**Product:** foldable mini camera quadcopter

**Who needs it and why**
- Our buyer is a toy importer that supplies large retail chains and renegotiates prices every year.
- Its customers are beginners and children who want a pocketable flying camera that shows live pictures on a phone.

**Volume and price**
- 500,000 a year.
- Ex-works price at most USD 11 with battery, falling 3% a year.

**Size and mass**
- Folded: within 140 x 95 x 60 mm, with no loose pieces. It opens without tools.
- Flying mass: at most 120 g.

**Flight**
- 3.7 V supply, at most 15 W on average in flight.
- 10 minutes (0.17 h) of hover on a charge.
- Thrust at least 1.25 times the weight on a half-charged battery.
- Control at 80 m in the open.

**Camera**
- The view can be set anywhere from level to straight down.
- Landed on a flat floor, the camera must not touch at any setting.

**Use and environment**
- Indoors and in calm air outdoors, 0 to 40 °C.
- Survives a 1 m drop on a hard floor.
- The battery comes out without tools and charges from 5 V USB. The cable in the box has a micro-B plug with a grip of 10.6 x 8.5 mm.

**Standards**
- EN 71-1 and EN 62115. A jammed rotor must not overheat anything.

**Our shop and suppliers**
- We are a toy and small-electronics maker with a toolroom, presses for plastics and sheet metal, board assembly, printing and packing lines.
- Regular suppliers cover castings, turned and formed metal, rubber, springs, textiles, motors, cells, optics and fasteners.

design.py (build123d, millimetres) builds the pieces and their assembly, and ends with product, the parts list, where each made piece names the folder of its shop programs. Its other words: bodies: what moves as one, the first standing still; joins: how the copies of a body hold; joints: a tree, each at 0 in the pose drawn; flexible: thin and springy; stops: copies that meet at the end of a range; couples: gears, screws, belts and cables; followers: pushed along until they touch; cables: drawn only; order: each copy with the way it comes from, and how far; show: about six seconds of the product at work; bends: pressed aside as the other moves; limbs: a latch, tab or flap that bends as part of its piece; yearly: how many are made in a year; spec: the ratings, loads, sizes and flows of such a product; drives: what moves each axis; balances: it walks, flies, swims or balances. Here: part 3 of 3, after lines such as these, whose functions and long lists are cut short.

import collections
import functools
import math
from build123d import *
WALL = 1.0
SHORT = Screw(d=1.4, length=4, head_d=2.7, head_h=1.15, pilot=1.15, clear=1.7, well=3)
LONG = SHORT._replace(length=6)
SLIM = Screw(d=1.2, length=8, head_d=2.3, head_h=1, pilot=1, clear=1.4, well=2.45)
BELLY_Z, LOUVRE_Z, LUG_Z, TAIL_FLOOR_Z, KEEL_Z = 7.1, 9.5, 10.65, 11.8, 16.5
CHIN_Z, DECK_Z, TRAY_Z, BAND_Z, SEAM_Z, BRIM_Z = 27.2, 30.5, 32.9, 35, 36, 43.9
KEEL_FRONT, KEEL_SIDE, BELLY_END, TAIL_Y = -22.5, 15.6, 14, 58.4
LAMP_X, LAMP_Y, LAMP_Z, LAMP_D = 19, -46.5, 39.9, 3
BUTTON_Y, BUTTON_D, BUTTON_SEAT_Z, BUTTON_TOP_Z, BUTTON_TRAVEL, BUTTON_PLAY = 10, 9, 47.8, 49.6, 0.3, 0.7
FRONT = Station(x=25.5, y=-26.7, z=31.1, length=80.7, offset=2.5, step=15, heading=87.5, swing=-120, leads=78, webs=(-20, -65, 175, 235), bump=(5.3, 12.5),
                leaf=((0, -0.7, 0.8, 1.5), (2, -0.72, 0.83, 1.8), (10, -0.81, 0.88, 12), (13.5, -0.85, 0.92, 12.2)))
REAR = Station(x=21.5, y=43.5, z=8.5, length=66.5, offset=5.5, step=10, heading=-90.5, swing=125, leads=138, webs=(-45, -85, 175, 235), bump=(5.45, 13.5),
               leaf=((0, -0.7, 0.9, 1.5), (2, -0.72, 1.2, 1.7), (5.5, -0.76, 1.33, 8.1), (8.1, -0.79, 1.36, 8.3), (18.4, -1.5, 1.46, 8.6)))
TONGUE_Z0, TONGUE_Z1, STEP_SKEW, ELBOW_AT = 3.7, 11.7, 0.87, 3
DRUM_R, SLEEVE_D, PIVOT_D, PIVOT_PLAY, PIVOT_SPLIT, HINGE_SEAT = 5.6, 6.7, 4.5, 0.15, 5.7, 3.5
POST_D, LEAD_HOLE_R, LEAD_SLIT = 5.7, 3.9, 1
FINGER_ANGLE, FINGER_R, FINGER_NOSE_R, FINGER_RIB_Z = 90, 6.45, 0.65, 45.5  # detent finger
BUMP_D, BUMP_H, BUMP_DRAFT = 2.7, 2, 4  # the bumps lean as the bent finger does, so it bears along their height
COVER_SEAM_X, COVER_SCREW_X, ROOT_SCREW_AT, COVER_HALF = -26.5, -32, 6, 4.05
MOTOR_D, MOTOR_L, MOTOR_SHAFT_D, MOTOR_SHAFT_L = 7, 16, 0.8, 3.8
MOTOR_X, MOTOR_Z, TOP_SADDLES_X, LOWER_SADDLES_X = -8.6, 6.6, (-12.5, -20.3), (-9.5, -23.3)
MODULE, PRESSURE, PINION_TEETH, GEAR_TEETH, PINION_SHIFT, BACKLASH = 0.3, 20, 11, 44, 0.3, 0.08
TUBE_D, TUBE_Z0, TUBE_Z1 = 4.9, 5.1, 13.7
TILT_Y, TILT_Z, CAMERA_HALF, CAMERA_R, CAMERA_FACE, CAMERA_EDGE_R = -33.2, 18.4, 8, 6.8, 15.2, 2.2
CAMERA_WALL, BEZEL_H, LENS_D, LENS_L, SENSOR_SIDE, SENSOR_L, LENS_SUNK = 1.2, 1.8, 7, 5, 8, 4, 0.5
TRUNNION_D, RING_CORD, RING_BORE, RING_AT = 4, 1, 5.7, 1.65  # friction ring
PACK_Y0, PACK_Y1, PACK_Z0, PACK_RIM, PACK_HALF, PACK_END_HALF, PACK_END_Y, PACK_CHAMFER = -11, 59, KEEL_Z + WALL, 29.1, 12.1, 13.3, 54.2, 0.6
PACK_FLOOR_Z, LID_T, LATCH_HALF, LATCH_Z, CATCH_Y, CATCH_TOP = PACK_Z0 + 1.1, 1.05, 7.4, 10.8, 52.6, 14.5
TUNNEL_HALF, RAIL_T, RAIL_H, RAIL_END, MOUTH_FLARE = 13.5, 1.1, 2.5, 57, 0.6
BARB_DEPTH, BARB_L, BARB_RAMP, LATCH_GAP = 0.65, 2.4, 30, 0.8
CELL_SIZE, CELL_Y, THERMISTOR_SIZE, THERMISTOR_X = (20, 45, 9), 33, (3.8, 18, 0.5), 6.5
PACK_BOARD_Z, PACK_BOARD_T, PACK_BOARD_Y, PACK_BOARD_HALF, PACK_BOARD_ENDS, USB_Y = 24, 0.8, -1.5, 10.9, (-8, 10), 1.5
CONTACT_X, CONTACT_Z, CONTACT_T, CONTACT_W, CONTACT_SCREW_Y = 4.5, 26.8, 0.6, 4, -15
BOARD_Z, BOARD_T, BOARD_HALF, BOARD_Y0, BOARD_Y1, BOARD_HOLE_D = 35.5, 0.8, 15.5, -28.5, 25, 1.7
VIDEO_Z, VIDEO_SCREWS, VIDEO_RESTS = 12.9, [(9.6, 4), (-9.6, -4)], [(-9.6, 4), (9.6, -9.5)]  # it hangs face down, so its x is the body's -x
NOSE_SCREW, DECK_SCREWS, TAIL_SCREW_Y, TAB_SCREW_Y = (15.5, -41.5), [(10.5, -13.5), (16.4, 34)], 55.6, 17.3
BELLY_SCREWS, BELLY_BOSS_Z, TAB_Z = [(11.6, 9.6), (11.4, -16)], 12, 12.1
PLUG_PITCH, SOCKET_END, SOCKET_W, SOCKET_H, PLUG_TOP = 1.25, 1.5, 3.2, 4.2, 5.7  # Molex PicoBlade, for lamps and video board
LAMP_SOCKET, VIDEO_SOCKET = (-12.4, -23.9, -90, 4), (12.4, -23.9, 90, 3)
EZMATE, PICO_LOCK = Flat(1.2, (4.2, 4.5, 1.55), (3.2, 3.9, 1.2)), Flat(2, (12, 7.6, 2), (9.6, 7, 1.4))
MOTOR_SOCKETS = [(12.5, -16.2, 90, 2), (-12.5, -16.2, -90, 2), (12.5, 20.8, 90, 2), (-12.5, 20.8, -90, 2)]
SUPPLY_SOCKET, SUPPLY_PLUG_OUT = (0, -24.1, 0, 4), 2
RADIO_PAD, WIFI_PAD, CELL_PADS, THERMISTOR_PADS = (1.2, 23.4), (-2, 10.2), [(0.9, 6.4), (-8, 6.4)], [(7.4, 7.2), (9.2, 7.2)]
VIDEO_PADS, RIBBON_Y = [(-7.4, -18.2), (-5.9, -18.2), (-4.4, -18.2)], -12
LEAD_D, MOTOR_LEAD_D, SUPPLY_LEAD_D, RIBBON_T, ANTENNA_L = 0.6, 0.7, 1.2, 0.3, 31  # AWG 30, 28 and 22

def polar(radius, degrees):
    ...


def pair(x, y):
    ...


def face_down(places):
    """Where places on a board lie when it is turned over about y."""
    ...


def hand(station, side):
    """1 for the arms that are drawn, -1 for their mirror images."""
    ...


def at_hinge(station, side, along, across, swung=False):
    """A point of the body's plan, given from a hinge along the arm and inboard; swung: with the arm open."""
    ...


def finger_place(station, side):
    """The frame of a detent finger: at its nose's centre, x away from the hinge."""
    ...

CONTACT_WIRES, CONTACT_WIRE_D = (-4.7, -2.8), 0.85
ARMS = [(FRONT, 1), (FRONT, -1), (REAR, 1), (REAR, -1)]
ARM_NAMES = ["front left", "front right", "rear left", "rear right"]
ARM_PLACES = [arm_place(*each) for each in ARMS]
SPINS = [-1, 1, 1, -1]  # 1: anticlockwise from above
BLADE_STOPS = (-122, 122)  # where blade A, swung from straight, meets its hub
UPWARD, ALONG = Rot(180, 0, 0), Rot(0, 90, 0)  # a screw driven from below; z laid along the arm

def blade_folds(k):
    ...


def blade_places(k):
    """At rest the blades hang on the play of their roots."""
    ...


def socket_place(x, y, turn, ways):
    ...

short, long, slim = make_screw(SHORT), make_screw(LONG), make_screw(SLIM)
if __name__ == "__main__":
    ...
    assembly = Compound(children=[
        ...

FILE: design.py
        *[Pos(x, y, BELLY_BOSS_Z - WALL) * UPWARD * short for screw in BELLY_SCREWS for x, y in pair(*screw)],  # Belly screw
        Pos(0, TAB_SCREW_Y, TAB_Z - WALL) * UPWARD * short,  # Tab screw-1
    ])


# ---------------------------------------------------------------- product

# Each rotor lifts its 27 g at about 5,900 rpm and 2.4 mN m, with 1 A and 2.6 V at the motor. With the losses in cell, leads and switches, full throttle
# gives 43 g at 7,400 rpm and 1.6 A on a full cell, and 37 g on a half-charged one. The drives' peak is the torque at the 2.5 A limit, while a rotor speeds up.

UP, DOWN = [0, 0, 1], [0, 0, -1]
SHELL_FINISH, BLADE_FINISH = "#2c2d30 plastic", "#232426 plastic"


def moulded(name, material="ABS", finish=SHELL_FINISH):
    return {name: {"folder": name.lower().replace(" ", "_"), "material": material, "finish": finish}}


def point(place, *at):
    return list((place * Pos(*at)).position)


def along_arm(k):
    return list(Plane(ARM_PLACES[k]).x_dir)


def arm_copy(k, what=""):
    return f"{ARM_NAMES[k].capitalize()} arm{what}-1"


def pod_cover_copy(k):
    return f"{'Front' if k < 2 else 'Rear'} pod cover-{k % 2 + 1}"


def blade_copy(k, n):
    return f"Propeller blade {'A' if SPINS[k] > 0 else 'B'}-{k // 2 * 2 + n + 1}"


def two(name, k):
    return [f"{name}-{2 * k + 1}", f"{name}-{2 * k + 2}"]


def propeller_steps(k):
    return [{"put": [copy], "from": UP, "travel": 10} for copy in (blade_copy(k, 1), blade_copy(k, 0), f"Hub plate-{k + 1}", f"Hub screw-{k + 1}")]


SWINGS = {f"{name} arm": station.swing * side for name, (station, side) in zip(ARM_NAMES, ARMS)}
SPREAD = {f"{name} blade {n + 1}": -fold for k, name in enumerate(ARM_NAMES) for n, fold in enumerate(blade_folds(k))}
RATIO = GEAR_TEETH / PINION_TEETH
MOTOR = "coreless brushed DC motor 716, 7 x 16 mm, 3.7 V, 1.6 A, 50000 rpm free, 0.8 ohm, two clockwise (red and blue leads) and two anticlockwise (white and black)"
SWITCH = "tact switch PTS645, 6 x 6 x 9.5 mm, 1.6 N, with return dome"
bodies, joins, joints, stops, couples, drives, limbs, followers, arm_groups = {"body": []}, [], [], [], [], [], [], [], []

for k, (name, (station, side)) in enumerate(zip(ARM_NAMES, ARMS)):
    n, place, swing = k + 1, ARM_PLACES[k], SWINGS[f"{name} arm"]
    detent, *walls = ("Top shell-1", "Top shell-1", "Lower body-1") if station is FRONT else ("Deck-1", "Lower body-1", "Tail floor-1")
    leg_parts = [f"Leg-{n}", f"Leg screw-{n}"] if station is FRONT else []
    front_open = {} if station is FRONT else {f"{ARM_NAMES[k - 2]} arm": SWINGS[f"{ARM_NAMES[k - 2]} arm"]}
    bodies[f"{name} arm"] = [arm_copy(k), arm_copy(k, " cover"), pod_cover_copy(k), f"Motor can-{n}", f"Motor pad-{n}", *two("Bushing", k),
                             *two("Pod screw", k), *two("Arm cover screw", k), *leg_parts]
    bodies[f"{name} motor"] = [f"Motor armature-{n}", f"Pinion-{n}"]
    bodies[f"{name} rotor"] = [f"Rotor shaft-{n}", f"Crown gear-{n}", f"Hub-{n}", f"Hub plate-{n}", f"Hub screw-{n}"]
    joins += [[f"Pinion-{n}", f"Motor armature-{n}", "press"], [f"Crown gear-{n}", f"Rotor shaft-{n}", "press"], [f"Hub-{n}", f"Rotor shaft-{n}", "press"],
              *([bushing, arm_copy(k), "press"] for bushing in two("Bushing", k)),
              [f"Motor pad-{n}", pod_cover_copy(k), "glue"]]  # the pad is self-adhesive
    joints += [
        {"name": f"{name} arm", "type": "hinge", "on": "body", "moves": f"{name} arm", "at": point(place, -station.length, hand(station, side) * station.offset, PIVOT_SPLIT),
         "axis": UP, "range": sorted([0, swing]), "after": front_open,  # a folded front leg stands in a rear arm's way; a detent holds each arm
         "holds_by": [f"{name} detent", arm_copy(k)]},
        {"name": f"{name} rotor", "type": "hinge", "on": f"{name} arm", "moves": f"{name} rotor", "at": point(place, 0, 0, TUBE_Z1), "axis": UP,
         "after": {**SWINGS, **SPREAD}},
        {"name": f"{name} motor", "type": "hinge", "on": f"{name} arm", "moves": f"{name} motor", "at": point(place, MOTOR_X, 0, MOTOR_Z), "axis": along_arm(k)}]
    stops += [{"joint": f"{name} arm", "at": angle, "between": [arm_copy(k), wall]} for angle, wall in zip((0, swing), walls)]
    couples.append({"follows": f"{name} motor", "drive": f"{name} rotor", "ratio": -RATIO, "between": [f"Pinion-{n}", f"Crown gear-{n}"]})
    drives.append({"joint": f"{name} rotor", "by": [f"Motor can-{n}", f"Motor armature-{n}"], "rated": 0.0032, "peak": 0.006, "speed": 44000})
    for b, (blade_place, fold) in enumerate(zip(blade_places(k), blade_folds(k))):
        blade, other = f"{name} blade {b + 1}", f"{name} blade {2 - b}"
        bodies[blade] = [blade_copy(k, b)]
        joints.append({"name": blade, "type": "hinge", "on": f"{name} rotor", "moves": blade, "at": point(blade_place, 0, 0, 0), "axis": UP,
                       "range": sorted(SPINS[k] * stop - fold for stop in BLADE_STOPS), "after": {**SWINGS, other: SPREAD[other]}, "holds_by": "load"})
    finger, tip, lift = Plane(finger_place(station, side)), station.z + TONGUE_Z0, station.bump[0] + BUMP_D / 2 + FINGER_NOSE_R - FINGER_R
    root, nose, wide = (FINGER_RIB_Z if station is FRONT else DECK_Z - RAIL_H) - 0.2, finger.origin, station.leaf[-1][3] / 2 + 0.3
    limbs.append({"name": f"{name} detent", "of": detent, "box": [[nose.X - 2, nose.Y - wide, tip], [nose.X + 2, nose.Y + wide, root]],
                  "at": [nose.X, nose.Y, root], "axis": list(-finger.y_dir), "range": [0, math.degrees(lift / (root - tip - BUMP_H))]})
    followers.append({"joint": f"{name} detent", "between": [f"{name} detent", arm_copy(k)], "toward": -1})
    leg_steps = [{"put": [f"Leg-{n}"], "from": DOWN, "travel": 10}, {"put": [f"Leg screw-{n}"], "from": UP, "travel": 15}] if leg_parts else []
    arm_groups.append({"group": f"{name} arm", "steps": [
        {"put": [arm_copy(k)]},
        {"put": two("Bushing", k)[:1], "from": DOWN, "travel": 12},
        {"put": two("Bushing", k)[1:], "from": UP, "travel": 12},
        {"group": f"{name} motor", "steps": [{"put": [f"Motor can-{n}", f"Motor armature-{n}"]}, {"put": [f"Pinion-{n}"], "from": along_arm(k), "travel": 6}]},
        {"put": [f"@{name} motor"], "from": DOWN, "travel": 15},
        {"group": f"{name} shaft", "steps": [{"put": [f"Rotor shaft-{n}"]}, {"put": [f"Crown gear-{n}"], "from": UP, "travel": 20}]},
        {"put": [f"@{name} shaft"], "from": DOWN, "travel": 22},
        {"put": [f"Hub-{n}"], "from": UP, "travel": 10},
        {"group": f"{name} pod cover", "steps": [{"put": [pod_cover_copy(k)]}, {"put": [f"Motor pad-{n}"], "from": UP, "travel": 10}, *leg_steps]},
        {"put": [f"@{name} pod cover"], "from": DOWN, "travel": 15},
        {"put": two("Pod screw", k), "from": DOWN, "travel": 15},
        {"put": [arm_copy(k, " cover")], "from": DOWN, "travel": 12},
        {"put": two("Arm cover screw", k), "from": DOWN, "travel": 15},
        *(propeller_steps(k) if station is REAR else [])]})

LATCH_LIFT = 7.6
CONNECTORS = [*(("Motor", n) for n in range(1, 5)), ("Video", 1), ("Lamp", 1), ("Supply", 1)]
SOCKETS, PLUGS = ([f"{use} {part}-{n}" for use, n in CONNECTORS] for part in ("socket", "plug"))
joins += [[socket, "Flight board-1", "solder"] for socket in SOCKETS]
joins += [[plug, socket, "press"] for plug, socket in zip(PLUGS, SOCKETS)]  # they hold by a friction lock and pull out by hand
bodies["camera"] = ["Camera left half-1", "Camera right half-1", "Camera bezel-1", "Camera module-1", "Friction ring-1", "Friction ring-2"]
bodies["battery"] = ["Battery tray-1", "Battery lid-1", "Battery cell-1", "Cell thermistor-1", "Battery board-1", "Contact spring-1", "Contact spring-2"]
bodies["button"] = ["Power button-1", "Switch plunger-1"]
joins += [["Camera left half-1", "Camera right half-1", "glue"], ["Camera bezel-1", "Camera left half-1", "glue"], ["Camera bezel-1", "Camera right half-1", "glue"],
          ["Camera module-1", "Camera bezel-1", "glue"], ["Lamp-1", "Grille-1", "glue"], ["Lamp-2", "Grille-1", "glue"],
          ["Camera cheek-1", "Lower body-1", "glue"], ["Camera cheek-2", "Lower body-1", "glue"],
          ["Power switch-1", "Flight board-1", "solder"], ["Power button-1", "Switch plunger-1", "press"],
          ["Battery lid-1", "Battery tray-1", "snap"],
          ["Barometer foam-1", "Top shell-1", "glue"],  # open-celled, and self-adhesive on top only: its bare underside lies on the sensor's port
          ["Battery cell-1", "Battery tray-1", "glue"], ["Cell thermistor-1", "Battery cell-1", "glue"],  # both with adhesive tape
          ["Contact spring-1", "Battery board-1", "solder"], ["Contact spring-2", "Battery board-1", "solder"]]
joints += [
    {"name": "camera tilt", "type": "hinge", "on": "body", "moves": "camera", "at": [0, TILT_Y, TILT_Z], "axis": [1, 0, 0], "range": [0, 90],
     "holds_by": ["Friction ring-1", "Camera cheek-1"]},
    {"name": "battery", "type": "slide", "on": "body", "moves": "battery", "at": [0, PACK_END_Y, PACK_Z0], "axis": [0, 1, 0], "range": [0, 75], "comes_out": True,
     "after": {"battery latch": LATCH_LIFT}, "holds_by": ["battery latch", "Tail floor-1"]},
    {"name": "power button", "type": "slide", "on": "body", "moves": "button", "at": [0, BUTTON_Y, BUTTON_SEAT_Z], "axis": DOWN, "range": [0, BUTTON_TRAVEL],
     "holds_by": ["Switch plunger-1", "Power switch-1"]}]
stops += [{"joint": "camera tilt", "at": 0, "between": ["Camera left half-1", "Lower body-1"]},
          {"joint": "camera tilt", "at": 90, "between": ["Camera left half-1", "Belly cover-1"]},
          {"joint": "battery", "at": 0, "between": ["Battery tray-1", "Lower body-1"]},
          {"joint": "power button", "at": BUTTON_TRAVEL, "between": ["Switch plunger-1", "Power switch-1"]}]

limbs.append({"name": "battery latch", "of": "Battery tray-1", "box": [[-LATCH_HALF - 0.2, CATCH_Y - BARB_L - 1.4, LATCH_Z - 1], [LATCH_HALF + 0.2, PACK_Y1 + 0.5, PACK_Z0 - 0.5]],
              "at": [0, PACK_Y1 - 0.7, PACK_Z0 - 0.5], "axis": [-1, 0, 0], "range": [0, LATCH_LIFT]})


def cable(d, colour, *points):
    """A cable through (body, point) or (body, point, direction); without a direction it runs smoothly from the point before to the next."""
    spots = [Vector(*each[1]) for each in points]
    runs = [(b - a).normalized() for a, b in zip(spots, spots[1:])]
    ways = [Vector(*each[2]) if each[2:] else runs[max(k - 1, 0)] + runs[min(k, len(runs) - 1)] for k, each in enumerate(points)]
    return {"d": d, "finish": f"{colour} plastic", "through": [[each[0], list(spot), list(way.normalized())] for each, spot, way in zip(points, spots, ways)]}


def on(body, *points):
    """Points of one body, each x, y, z and perhaps a direction."""
    return [(body, each[:3], *each[3:]) for each in points]


def plug_way(socket, way):
    return point(socket_place(*socket), (way - (socket[3] - 1) / 2) * PLUG_PITCH, 0, PLUG_TOP)


def flat_way(kind, socket, way, out):
    """A point on the line of a flat plug's lead, so far out from the socket's mouth, and the direction into the plug."""
    place = socket_place(*socket)
    return (*point(place, (way - (socket[3] - 1) / 2) * kind.pitch, -kind.socket[1] / 2 - out, kind.socket[2] - 0.7), list(Plane(place).y_dir))


def motor_lead(k, lead):
    """Along the arm's channel, round the hinge sleeve, up through the tongue and on to the motor's plug, with slack for the swing."""
    (station, side), place, apart = ARMS[k], ARM_PLACES[k], lead - 0.5
    flip, level, tongue = hand(station, side), 7.7 + 0.8 * apart, station.z + TONGUE_Z1
    round_hinge = lambda angle, z, r=LEAD_HOLE_R: (polar(r, angle)[0] - station.length, polar(r, angle)[1] + station.offset, z)
    outlet = station.leads - 12 * apart
    bends = (25,) if station is FRONT else (15, outlet - 42)
    in_arm = [(MOTOR_X - MOTOR_L, 1.7, MOTOR_Z + 1.2 * apart, (-1, 0, 0)), (COVER_SCREW_X, 3, level, (-1, 0, 0)), (-40, 3, level, (-1, 0, 0)),
              (station.step - station.length - 3, 3, level, (-1, 0, 0)),
              *((*round_hinge(angle, level), (*polar(1, angle + 90), 0)) for angle in bends),
              (*round_hinge(outlet, TONGUE_Z1 - 0.8), UP)]
    in_arm = [(*point(place, x, flip * y, z), Vector(way[0], flip * way[1], way[2]).rotate(Axis.Z, place.orientation.Z)) for x, y, z, way in in_arm]
    plug = flat_way(EZMATE, MOTOR_SOCKETS[k], lead, -0.3)
    x, y, z = plug[:3]
    if station is FRONT:
        in_body = [(side * (21.6 + 0.8 * apart), -20.5, tongue + 1.6, (0, 1, 0)), (side * 18.5, y, tongue + 0.6, (-side, 0.3, -0.8)), (side * 17.3, y, z + 2.4, DOWN)]
    else:
        in_body = [(*at_hinge(station, side, *polar(LEAD_HOLE_R + 0.3, 50 - 14 * apart)), DECK_Z + 0.5, UP), (side * (17.6 - apart), 33, z + 1, (0, -1, 0)),
                   (side * (17.4 - 0.8 * apart), y + 3, z, (0, -1, 0))]
    colour = (("red", "blue"), ("white", "black"))[SPINS[k] < 0][lead]
    return cable(MOTOR_LEAD_D, colour, *on(f"{ARM_NAMES[k]} arm", *in_arm), *on("body", *in_body, plug))


def lamp_lead(side, lead):
    x, y, z = plug_way(LAMP_SOCKET, (0 if side > 0 else 2) + lead)
    leg = side * LAMP_X + 2.4 * (lead - 0.5)
    return cable(LEAD_D, ("red", "black")[lead], *on("body", (leg, LAMP_Y + 4, LAMP_Z, (0, 1, 0)), (leg - side * 0.6, LAMP_Y + 7.5, LAMP_Z + 0.3),
                                                     (side * 10 + lead, -35 + side * lead, z + lead), (x + 3, y, z + 2.6, (-1, 0, 0)), (x, y, z, DOWN)))


def video_lead(way):
    """Up from the video board's back, forward under the flight board, and round its edge to the plug."""
    (x, y, z), (pad_x, pad_y), lane = plug_way(VIDEO_SOCKET, way), face_down(VIDEO_PADS)[way], 9.2 - 0.8 * way
    return cable(LEAD_D, ("red", "black", "yellow")[way], *on(
        "body", (x, y, z, UP), (x - 2.2, y, z + 2.4, (-1, -0.5, 0)), (lane, BOARD_Y0 - 2.5, BOARD_Z + 1.5, DOWN), (lane, BOARD_Y0 + 1.5, DECK_Z + 1.5, (0, 1, 0)),
        (lane, pad_y - 0.3, CONTACT_Z, DOWN), (pad_x, pad_y, KEEL_Z + 1, DOWN), (pad_x, pad_y, VIDEO_Z, DOWN)))


def supply_lead(way):
    """Two leads are soldered to each blade before it goes in. They loop forward under the flight board to their plug."""
    side, outer = (1 if way > 1 else -1), way in (0, 3)
    plug = flat_way(PICO_LOCK, SUPPLY_SOCKET, way, SUPPLY_PLUG_OUT)
    (x, y, z), low = plug[:3], CHIN_Z + WALL + 1.4
    return cable(SUPPLY_LEAD_D, "red" if side > 0 else "black", *on(
        "body", (side * CONTACT_X, CONTACT_SCREW_Y + CONTACT_WIRES[outer], CONTACT_Z + CONTACT_T, (0, -1, 1)), (x + side * 2, KEEL_FRONT - 2, low, (0, -1, 0)),
        (x, y - 1, low, (0, -1, 0)), (x, y - 5, (low + z) / 2, UP), plug))


# Rails
#   VBAT  3.7 V from the cell, 3.4 A in hover (four motors of 1 A at three quarters duty, and VSW) and 6.8 A at full thrust: protection on the battery board,
#         springs, blades, and two AWG 22 leads and two contacts of the supply plug for each pole.
#   VSW   VBAT behind the power button's latch, 0.4 A: lamps, video board and the regulator. Holding the button, or pulling the pack, stops everything.
#   3V0   regulator on the flight board, 40 mA: controller, gyroscope and accelerometer, barometer, four shunt amplifiers, 2.4 GHz receiver with its wire aerial.
#   3V3, 2V8, 1V2   regulators on the video board, 300 mA: WiFi controller with its wire aerial, and the camera over its ribbon.
#   VBUS  5 V from the pack's USB socket, 0.3 A: charger, which the thermistor on the cell stops below 0 and above 44 C.
# Each motor has a low-side MOSFET, a flyback diode and a shunt on the flight board, a keyed 2.5 A plug and two AWG 28 leads through its arm's hinge.
# All four plugs have plus (red or white) on pin 1, so leads in the wrong socket do no harm.
# The crown gear turns the hand round: a clockwise motor, seen on its shaft, drives an anticlockwise rotor, seen from above.
# The controller reads each shunt through an amplifier of gain 20, holds the motor to 2.5 A, and stops all four if one stays there for 0.3 s: a jammed rotor.
# Both lamps share one MOSFET and a four-way plug. The video board has a three-way plug: VSW, ground and serial commands.
CELL_END, PAD_Z, AERIAL_Z = CELL_Y - CELL_SIZE[1] / 2, PACK_BOARD_Z + PACK_BOARD_T, VIDEO_Z + 2.3
WIFI_X, WIFI_Y = face_down([WIFI_PAD])[0]
cables = [
    *(motor_lead(k, lead) for k in range(4) for lead in (0, 1)),
    *(lamp_lead(side, lead) for side in (1, -1) for lead in (0, 1)),
    *(video_lead(way) for way in range(3)),
    *(supply_lead(way) for way in range(4)),
    *(cable(SUPPLY_LEAD_D, colour, *on("battery", (x, CELL_END, PAD_Z + 0.6), (x, y - 1, PAD_Z + 0.6))) for (x, y), colour in zip(CELL_PADS, ("red", "black"))),
    *(cable(LEAD_D / 2, "yellow", *on("battery", (THERMISTOR_X + apart, CELL_END, PACK_FLOOR_Z + CELL_SIZE[2] + 0.25, (0, -1, 0)), (x, y, PAD_Z, DOWN)))
      for (x, y), apart in zip(THERMISTOR_PADS, (-0.9, 0.9))),
    # The camera's ribbon is 6 wide. It passes the video board's front edge and bows under it, with slack to push it into the socket
    cable(RIBBON_T, "orange", *on("camera", (0, TILT_Y - CAMERA_FACE + LENS_SUNK + LENS_L + SENSOR_L, TILT_Z), (0, TILT_Y - 3, TILT_Z, (0, 1, 0))),
          *on("body", (0, TILT_Y + 4, TILT_Z, (0, 1, 0)), (0, KEEL_FRONT, TILT_Z + 0.8, (0, 1, 0)), (0, KEEL_FRONT + 2.2, KEEL_Z, DOWN), (0, KEEL_FRONT + 2.2, VIDEO_Z - 1.5, DOWN),
              (0, RIBBON_Y - 5.5, BELLY_Z + 1.8, (0, 1, 0)), (0, RIBBON_Y - 1.5, VIDEO_Z - 1.6, (0, 1, 0)), (0, RIBBON_Y, VIDEO_Z - 1.4))),
    cable(LEAD_D, "grey", *on("body", (*RADIO_PAD, BOARD_Z + BOARD_T, UP), (RADIO_PAD[0], RADIO_PAD[1] + 3, BOARD_Z + 5, (0, 1, 0)),
                              (RADIO_PAD[0], RADIO_PAD[1] + ANTENNA_L - 3, BOARD_Z + 5))),
    cable(LEAD_D, "grey", *on("body", (WIFI_X, WIFI_Y, VIDEO_Z, UP), (WIFI_X, WIFI_Y + 2.3, AERIAL_Z, (0, 1, 0)), (3, TAB_SCREW_Y, AERIAL_Z), (6, WIFI_Y + ANTENNA_L - 2, AERIAL_Z)))]

# Everything with a lead is fixed before its plug goes in, and each cover comes last, with nothing hanging on it.
order = [
    {"put": ["Lower body-1"]},
    {"put": ["Contact blade-1", "Contact blade-2"], "from": UP, "travel": 20},
    {"put": ["Contact screw-1", "Contact screw-2"], "from": UP, "travel": 20},
    # From below. The video board's socket lies open for the camera's ribbon until the belly cover goes on.
    {"put": ["Video board-1"], "from": DOWN, "travel": 12},
    {"put": ["Video board screw-1", "Video board screw-2"], "from": DOWN, "travel": 12},
    {"group": "camera", "steps": [
        {"put": ["Camera bezel-1"]}, {"put": ["Camera module-1"], "from": [0, 1, 0], "travel": 12},
        {"put": ["Camera left half-1"], "from": [1, 0, 0], "travel": 15}, {"put": ["Camera right half-1"], "from": [-1, 0, 0], "travel": 15},
        *({"put": [f"{name}-{n}"], "from": [side, 0, 0], "travel": 8} for name in ("Friction ring", "Camera cheek") for n, side in ((1, 1), (2, -1)))]},
    {"put": ["@camera"], "from": DOWN, "travel": 25},
    *(step for k in (2, 3) for step in (arm_groups[k], {"put": [f"@{ARM_NAMES[k]} arm"], "from": DOWN, "travel": 35})),
    {"put": ["Tail floor-1"], "from": DOWN, "travel": 25},
    {"put": ["Hinge screw-3", "Hinge screw-4"], "from": DOWN, "travel": 20},
    {"put": ["Belly cover-1"], "from": DOWN, "travel": 20},
    {"put": [*(f"Belly screw-{n}" for n in range(1, 5)), "Tab screw-1"], "from": DOWN, "travel": 15},
    # From above
    {"put": ["Deck-1"], "from": UP, "travel": 35},
    {"put": [f"Deck screw-{n}" for n in range(1, 5)], "from": UP, "travel": 20},
    {"group": "flight board", "steps": [{"put": ["Flight board-1"]}, {"put": ["Power switch-1", "Switch plunger-1"], "from": UP, "travel": 12},
                                        {"put": SOCKETS, "from": UP, "travel": 5}, {"put": ["Power button-1"], "from": UP, "travel": 8}]},
    {"put": ["@flight board"], "from": UP, "travel": 15},
    {"put": ["Flight board screw-1", "Flight board screw-2"], "from": UP, "travel": 15},
    {"put": ["Supply plug-1"], "from": [0, -1, 0], "travel": 7},
    {"group": "grille", "steps": [{"put": ["Grille-1"]}, {"put": ["Lamp-1", "Lamp-2"], "from": [0, 1, 0], "travel": 12}]},
    {"put": ["@grille"], "from": UP, "travel": 15},
    *(step for k in (0, 1) for step in (arm_groups[k], {"put": [f"@{ARM_NAMES[k]} arm"], "from": UP, "travel": 45})),
    {"put": [plug for plug in PLUGS if plug != "Supply plug-1"], "from": UP, "travel": 10},
    {"group": "top", "steps": [{"put": ["Top shell-1"]}, {"put": ["Barometer foam-1"], "from": DOWN, "travel": 20}]},
    {"put": ["@top"], "from": UP, "travel": 30},
    {"put": ["Nose screw-1", "Nose screw-2", "Tail screw-1"], "from": DOWN, "travel": 40},
    # The four arms are swung open for these two screws, which lie over the folded rear pods, and then folded again.
    {"put": ["Hinge screw-1", "Hinge screw-2"], "from": DOWN, "travel": 40},
    *propeller_steps(0),
    *propeller_steps(1),
    {"group": "battery", "steps": [
        {"put": ["Battery tray-1"]}, {"put": ["Battery cell-1"], "from": UP, "travel": 15},
        {"group": "battery board", "steps": [{"put": ["Battery board-1"]}, {"put": ["Contact spring-1", "Contact spring-2"], "from": UP, "travel": 6}]},
        {"put": ["@battery board"], "from": UP, "travel": 12}, {"put": ["Cell thermistor-1"], "from": UP, "travel": 6},
        {"put": ["Battery lid-1"], "from": UP, "travel": 15}]},
    {"put": ["@battery"], "from": [0, 1, 0], "travel": 80}]

MOULDINGS = ["Lower body", "Top shell", "Deck", "Tail floor", "Belly cover", "Grille", "Power button", "Front pod cover", "Rear pod cover", "Leg", "Hub", "Hub plate",
             *(f"{name.capitalize()} arm{what}" for what in ("", " cover") for name in ARM_NAMES),
             "Camera left half", "Camera right half", "Camera cheek", "Battery tray", "Battery lid"]
SCREWS = {SLIM: ["Pod"], SHORT: ["Arm cover", "Hub", "Contact", "Flight board", "Video board", "Belly", "Tab"], LONG: ["Leg", "Hinge", "Nose", "Tail", "Deck"]}

product = {
    "name": "E88 folding camera quadcopter drone",
    "yearly": 500000,
    "pieces": {
        **{name: entry for each in MOULDINGS for name, entry in moulded(each).items()},
        **moulded("Camera bezel", finish="#9a9b9e plastic"),
        **moulded("Propeller blade A", "PP", BLADE_FINISH),
        **moulded("Propeller blade B", "PP", BLADE_FINISH),
        **moulded("Pinion", "acetal (POM)", "white plastic"),
        **moulded("Crown gear", "acetal (POM)", "white plastic"),
        "Rotor shaft": {"folder": "rotor_shaft", "material": "stainless steel 304", "finish": "stainless steel"},
        "Contact blade": {"folder": "contact_blade", "material": "brass C260", "finish": "nickel"},
        "Contact spring": {"folder": "contact_spring", "material": "phosphor bronze", "finish": "tin", "flexible": True},
        "Barometer foam": {"folder": "barometer_foam", "material": "foam", "finish": "black foam"},
        "Motor pad": {"folder": "motor_pad", "material": "foam", "finish": "black foam"},
        "Flight board": {"folder": "flight_board", "material": "FR4", "finish": "green"},
        "Video board": {"folder": "video_board", "material": "FR4", "finish": "blue"},
        "Battery board": {"folder": "battery_board", "material": "FR4", "finish": "green"},
        "Motor can": {"bought": MOTOR, "finish": "nickel", "material": "steel", "grams": 2.25},
        "Motor armature": {"bought": MOTOR, "finish": "steel", "material": "steel", "grams": 0.5},
        "Bushing": {"bought": "oiled sintered bronze flanged bushing 2 x 3 x 2.5", "finish": "bronze", "material": "sintered bronze", "grams": 0.09},
        "Battery cell": {"bought": "lithium polymer cell 902045, 3.7 V 0.7 Ah 25C, with protection on its board", "finish": "aluminium", "grams": 14.4},
        "Cell thermistor": {"bought": "film NTC thermistor 103JT, 10k, B 3435, with leads", "finish": "#c98a2b plastic", "grams": 0.04},
        "Camera module": {"bought": "camera module OV2640, 8 x 8 mm, with lens and 24-way ribbon, 2.8 V", "finish": "#1b1d33 plastic", "grams": 0.6},
        "Lamp": {"bought": "LED 3", "finish": "white"},
        "Friction ring": {"bought": f"ORING {TRUNNION_D}x{RING_CORD}"},
        "Power switch": {"bought": SWITCH, "finish": "black plastic", "grams": 0.2},
        "Switch plunger": {"bought": SWITCH, "finish": "black plastic", "grams": 0.1},
        **{f"{use} {part}": {"bought": f"Molex PicoBlade 1.25 mm {ways}-way {part}", "finish": "white plastic", "material": "PA6", "grams": 0.02 * ways}
           for use, ways in (("Video", 3), ("Lamp", 4)) for part in ("socket", "plug")},
        **{f"{use} {part}": {"bought": f"Molex {series} {part}, {amps} A a contact", "finish": "black plastic", "material": "PA6", "grams": grams}
           for use, series, amps, grams in (("Motor", "Pico-EZmate 1.2 mm 2-way", 2.5, 0.03), ("Supply", "Pico-Lock 2.0 mm 4-way", 5, 0.18)) for part in ("socket", "plug")},
        **{f"{use} screw": {"bought": f"TAPPING {size.d}x{size.length}"} for size, uses in SCREWS.items() for use in uses}},
    "bodies": bodies,
    "joins": joins,
    "joints": joints,
    "stops": stops,
    "couples": couples,
    "limbs": limbs,
    "followers": followers,
    "bends": [["Contact spring-1", "Contact blade-1"], ["Contact spring-2", "Contact blade-2"]],
    "drives": drives,
    "cables": cables,
    "order": order,
    "balances": True,
    "show": [
        {"move": {name: angle for name, angle in SWINGS.items() if "front" in name}, "seconds": 1},
        {"move": {name: angle for name, angle in SWINGS.items() if "rear" in name}, "seconds": 1},
        {"move": {**SPREAD, "camera tilt": 45}, "seconds": 0.8},
        {"move": {"power button": BUTTON_TRAVEL}, "seconds": 0.2},
        {"move": {"power button": 0}, "light": True, "seconds": 0.2},
        {"move": {**{f"{name} rotor": 1440 * spin for name, spin in zip(ARM_NAMES, SPINS)}, "camera tilt": 90}, "seconds": 3, "steady": True}],
    # It hovers on 12.5 W, so 85% of the cell's 2.6 Wh lasts ten minutes.
    "spec": {"size": [81, 125, 53], "grams": 94, "volts": 3.7, "watts": 15, "run_hours": 0.17},
}
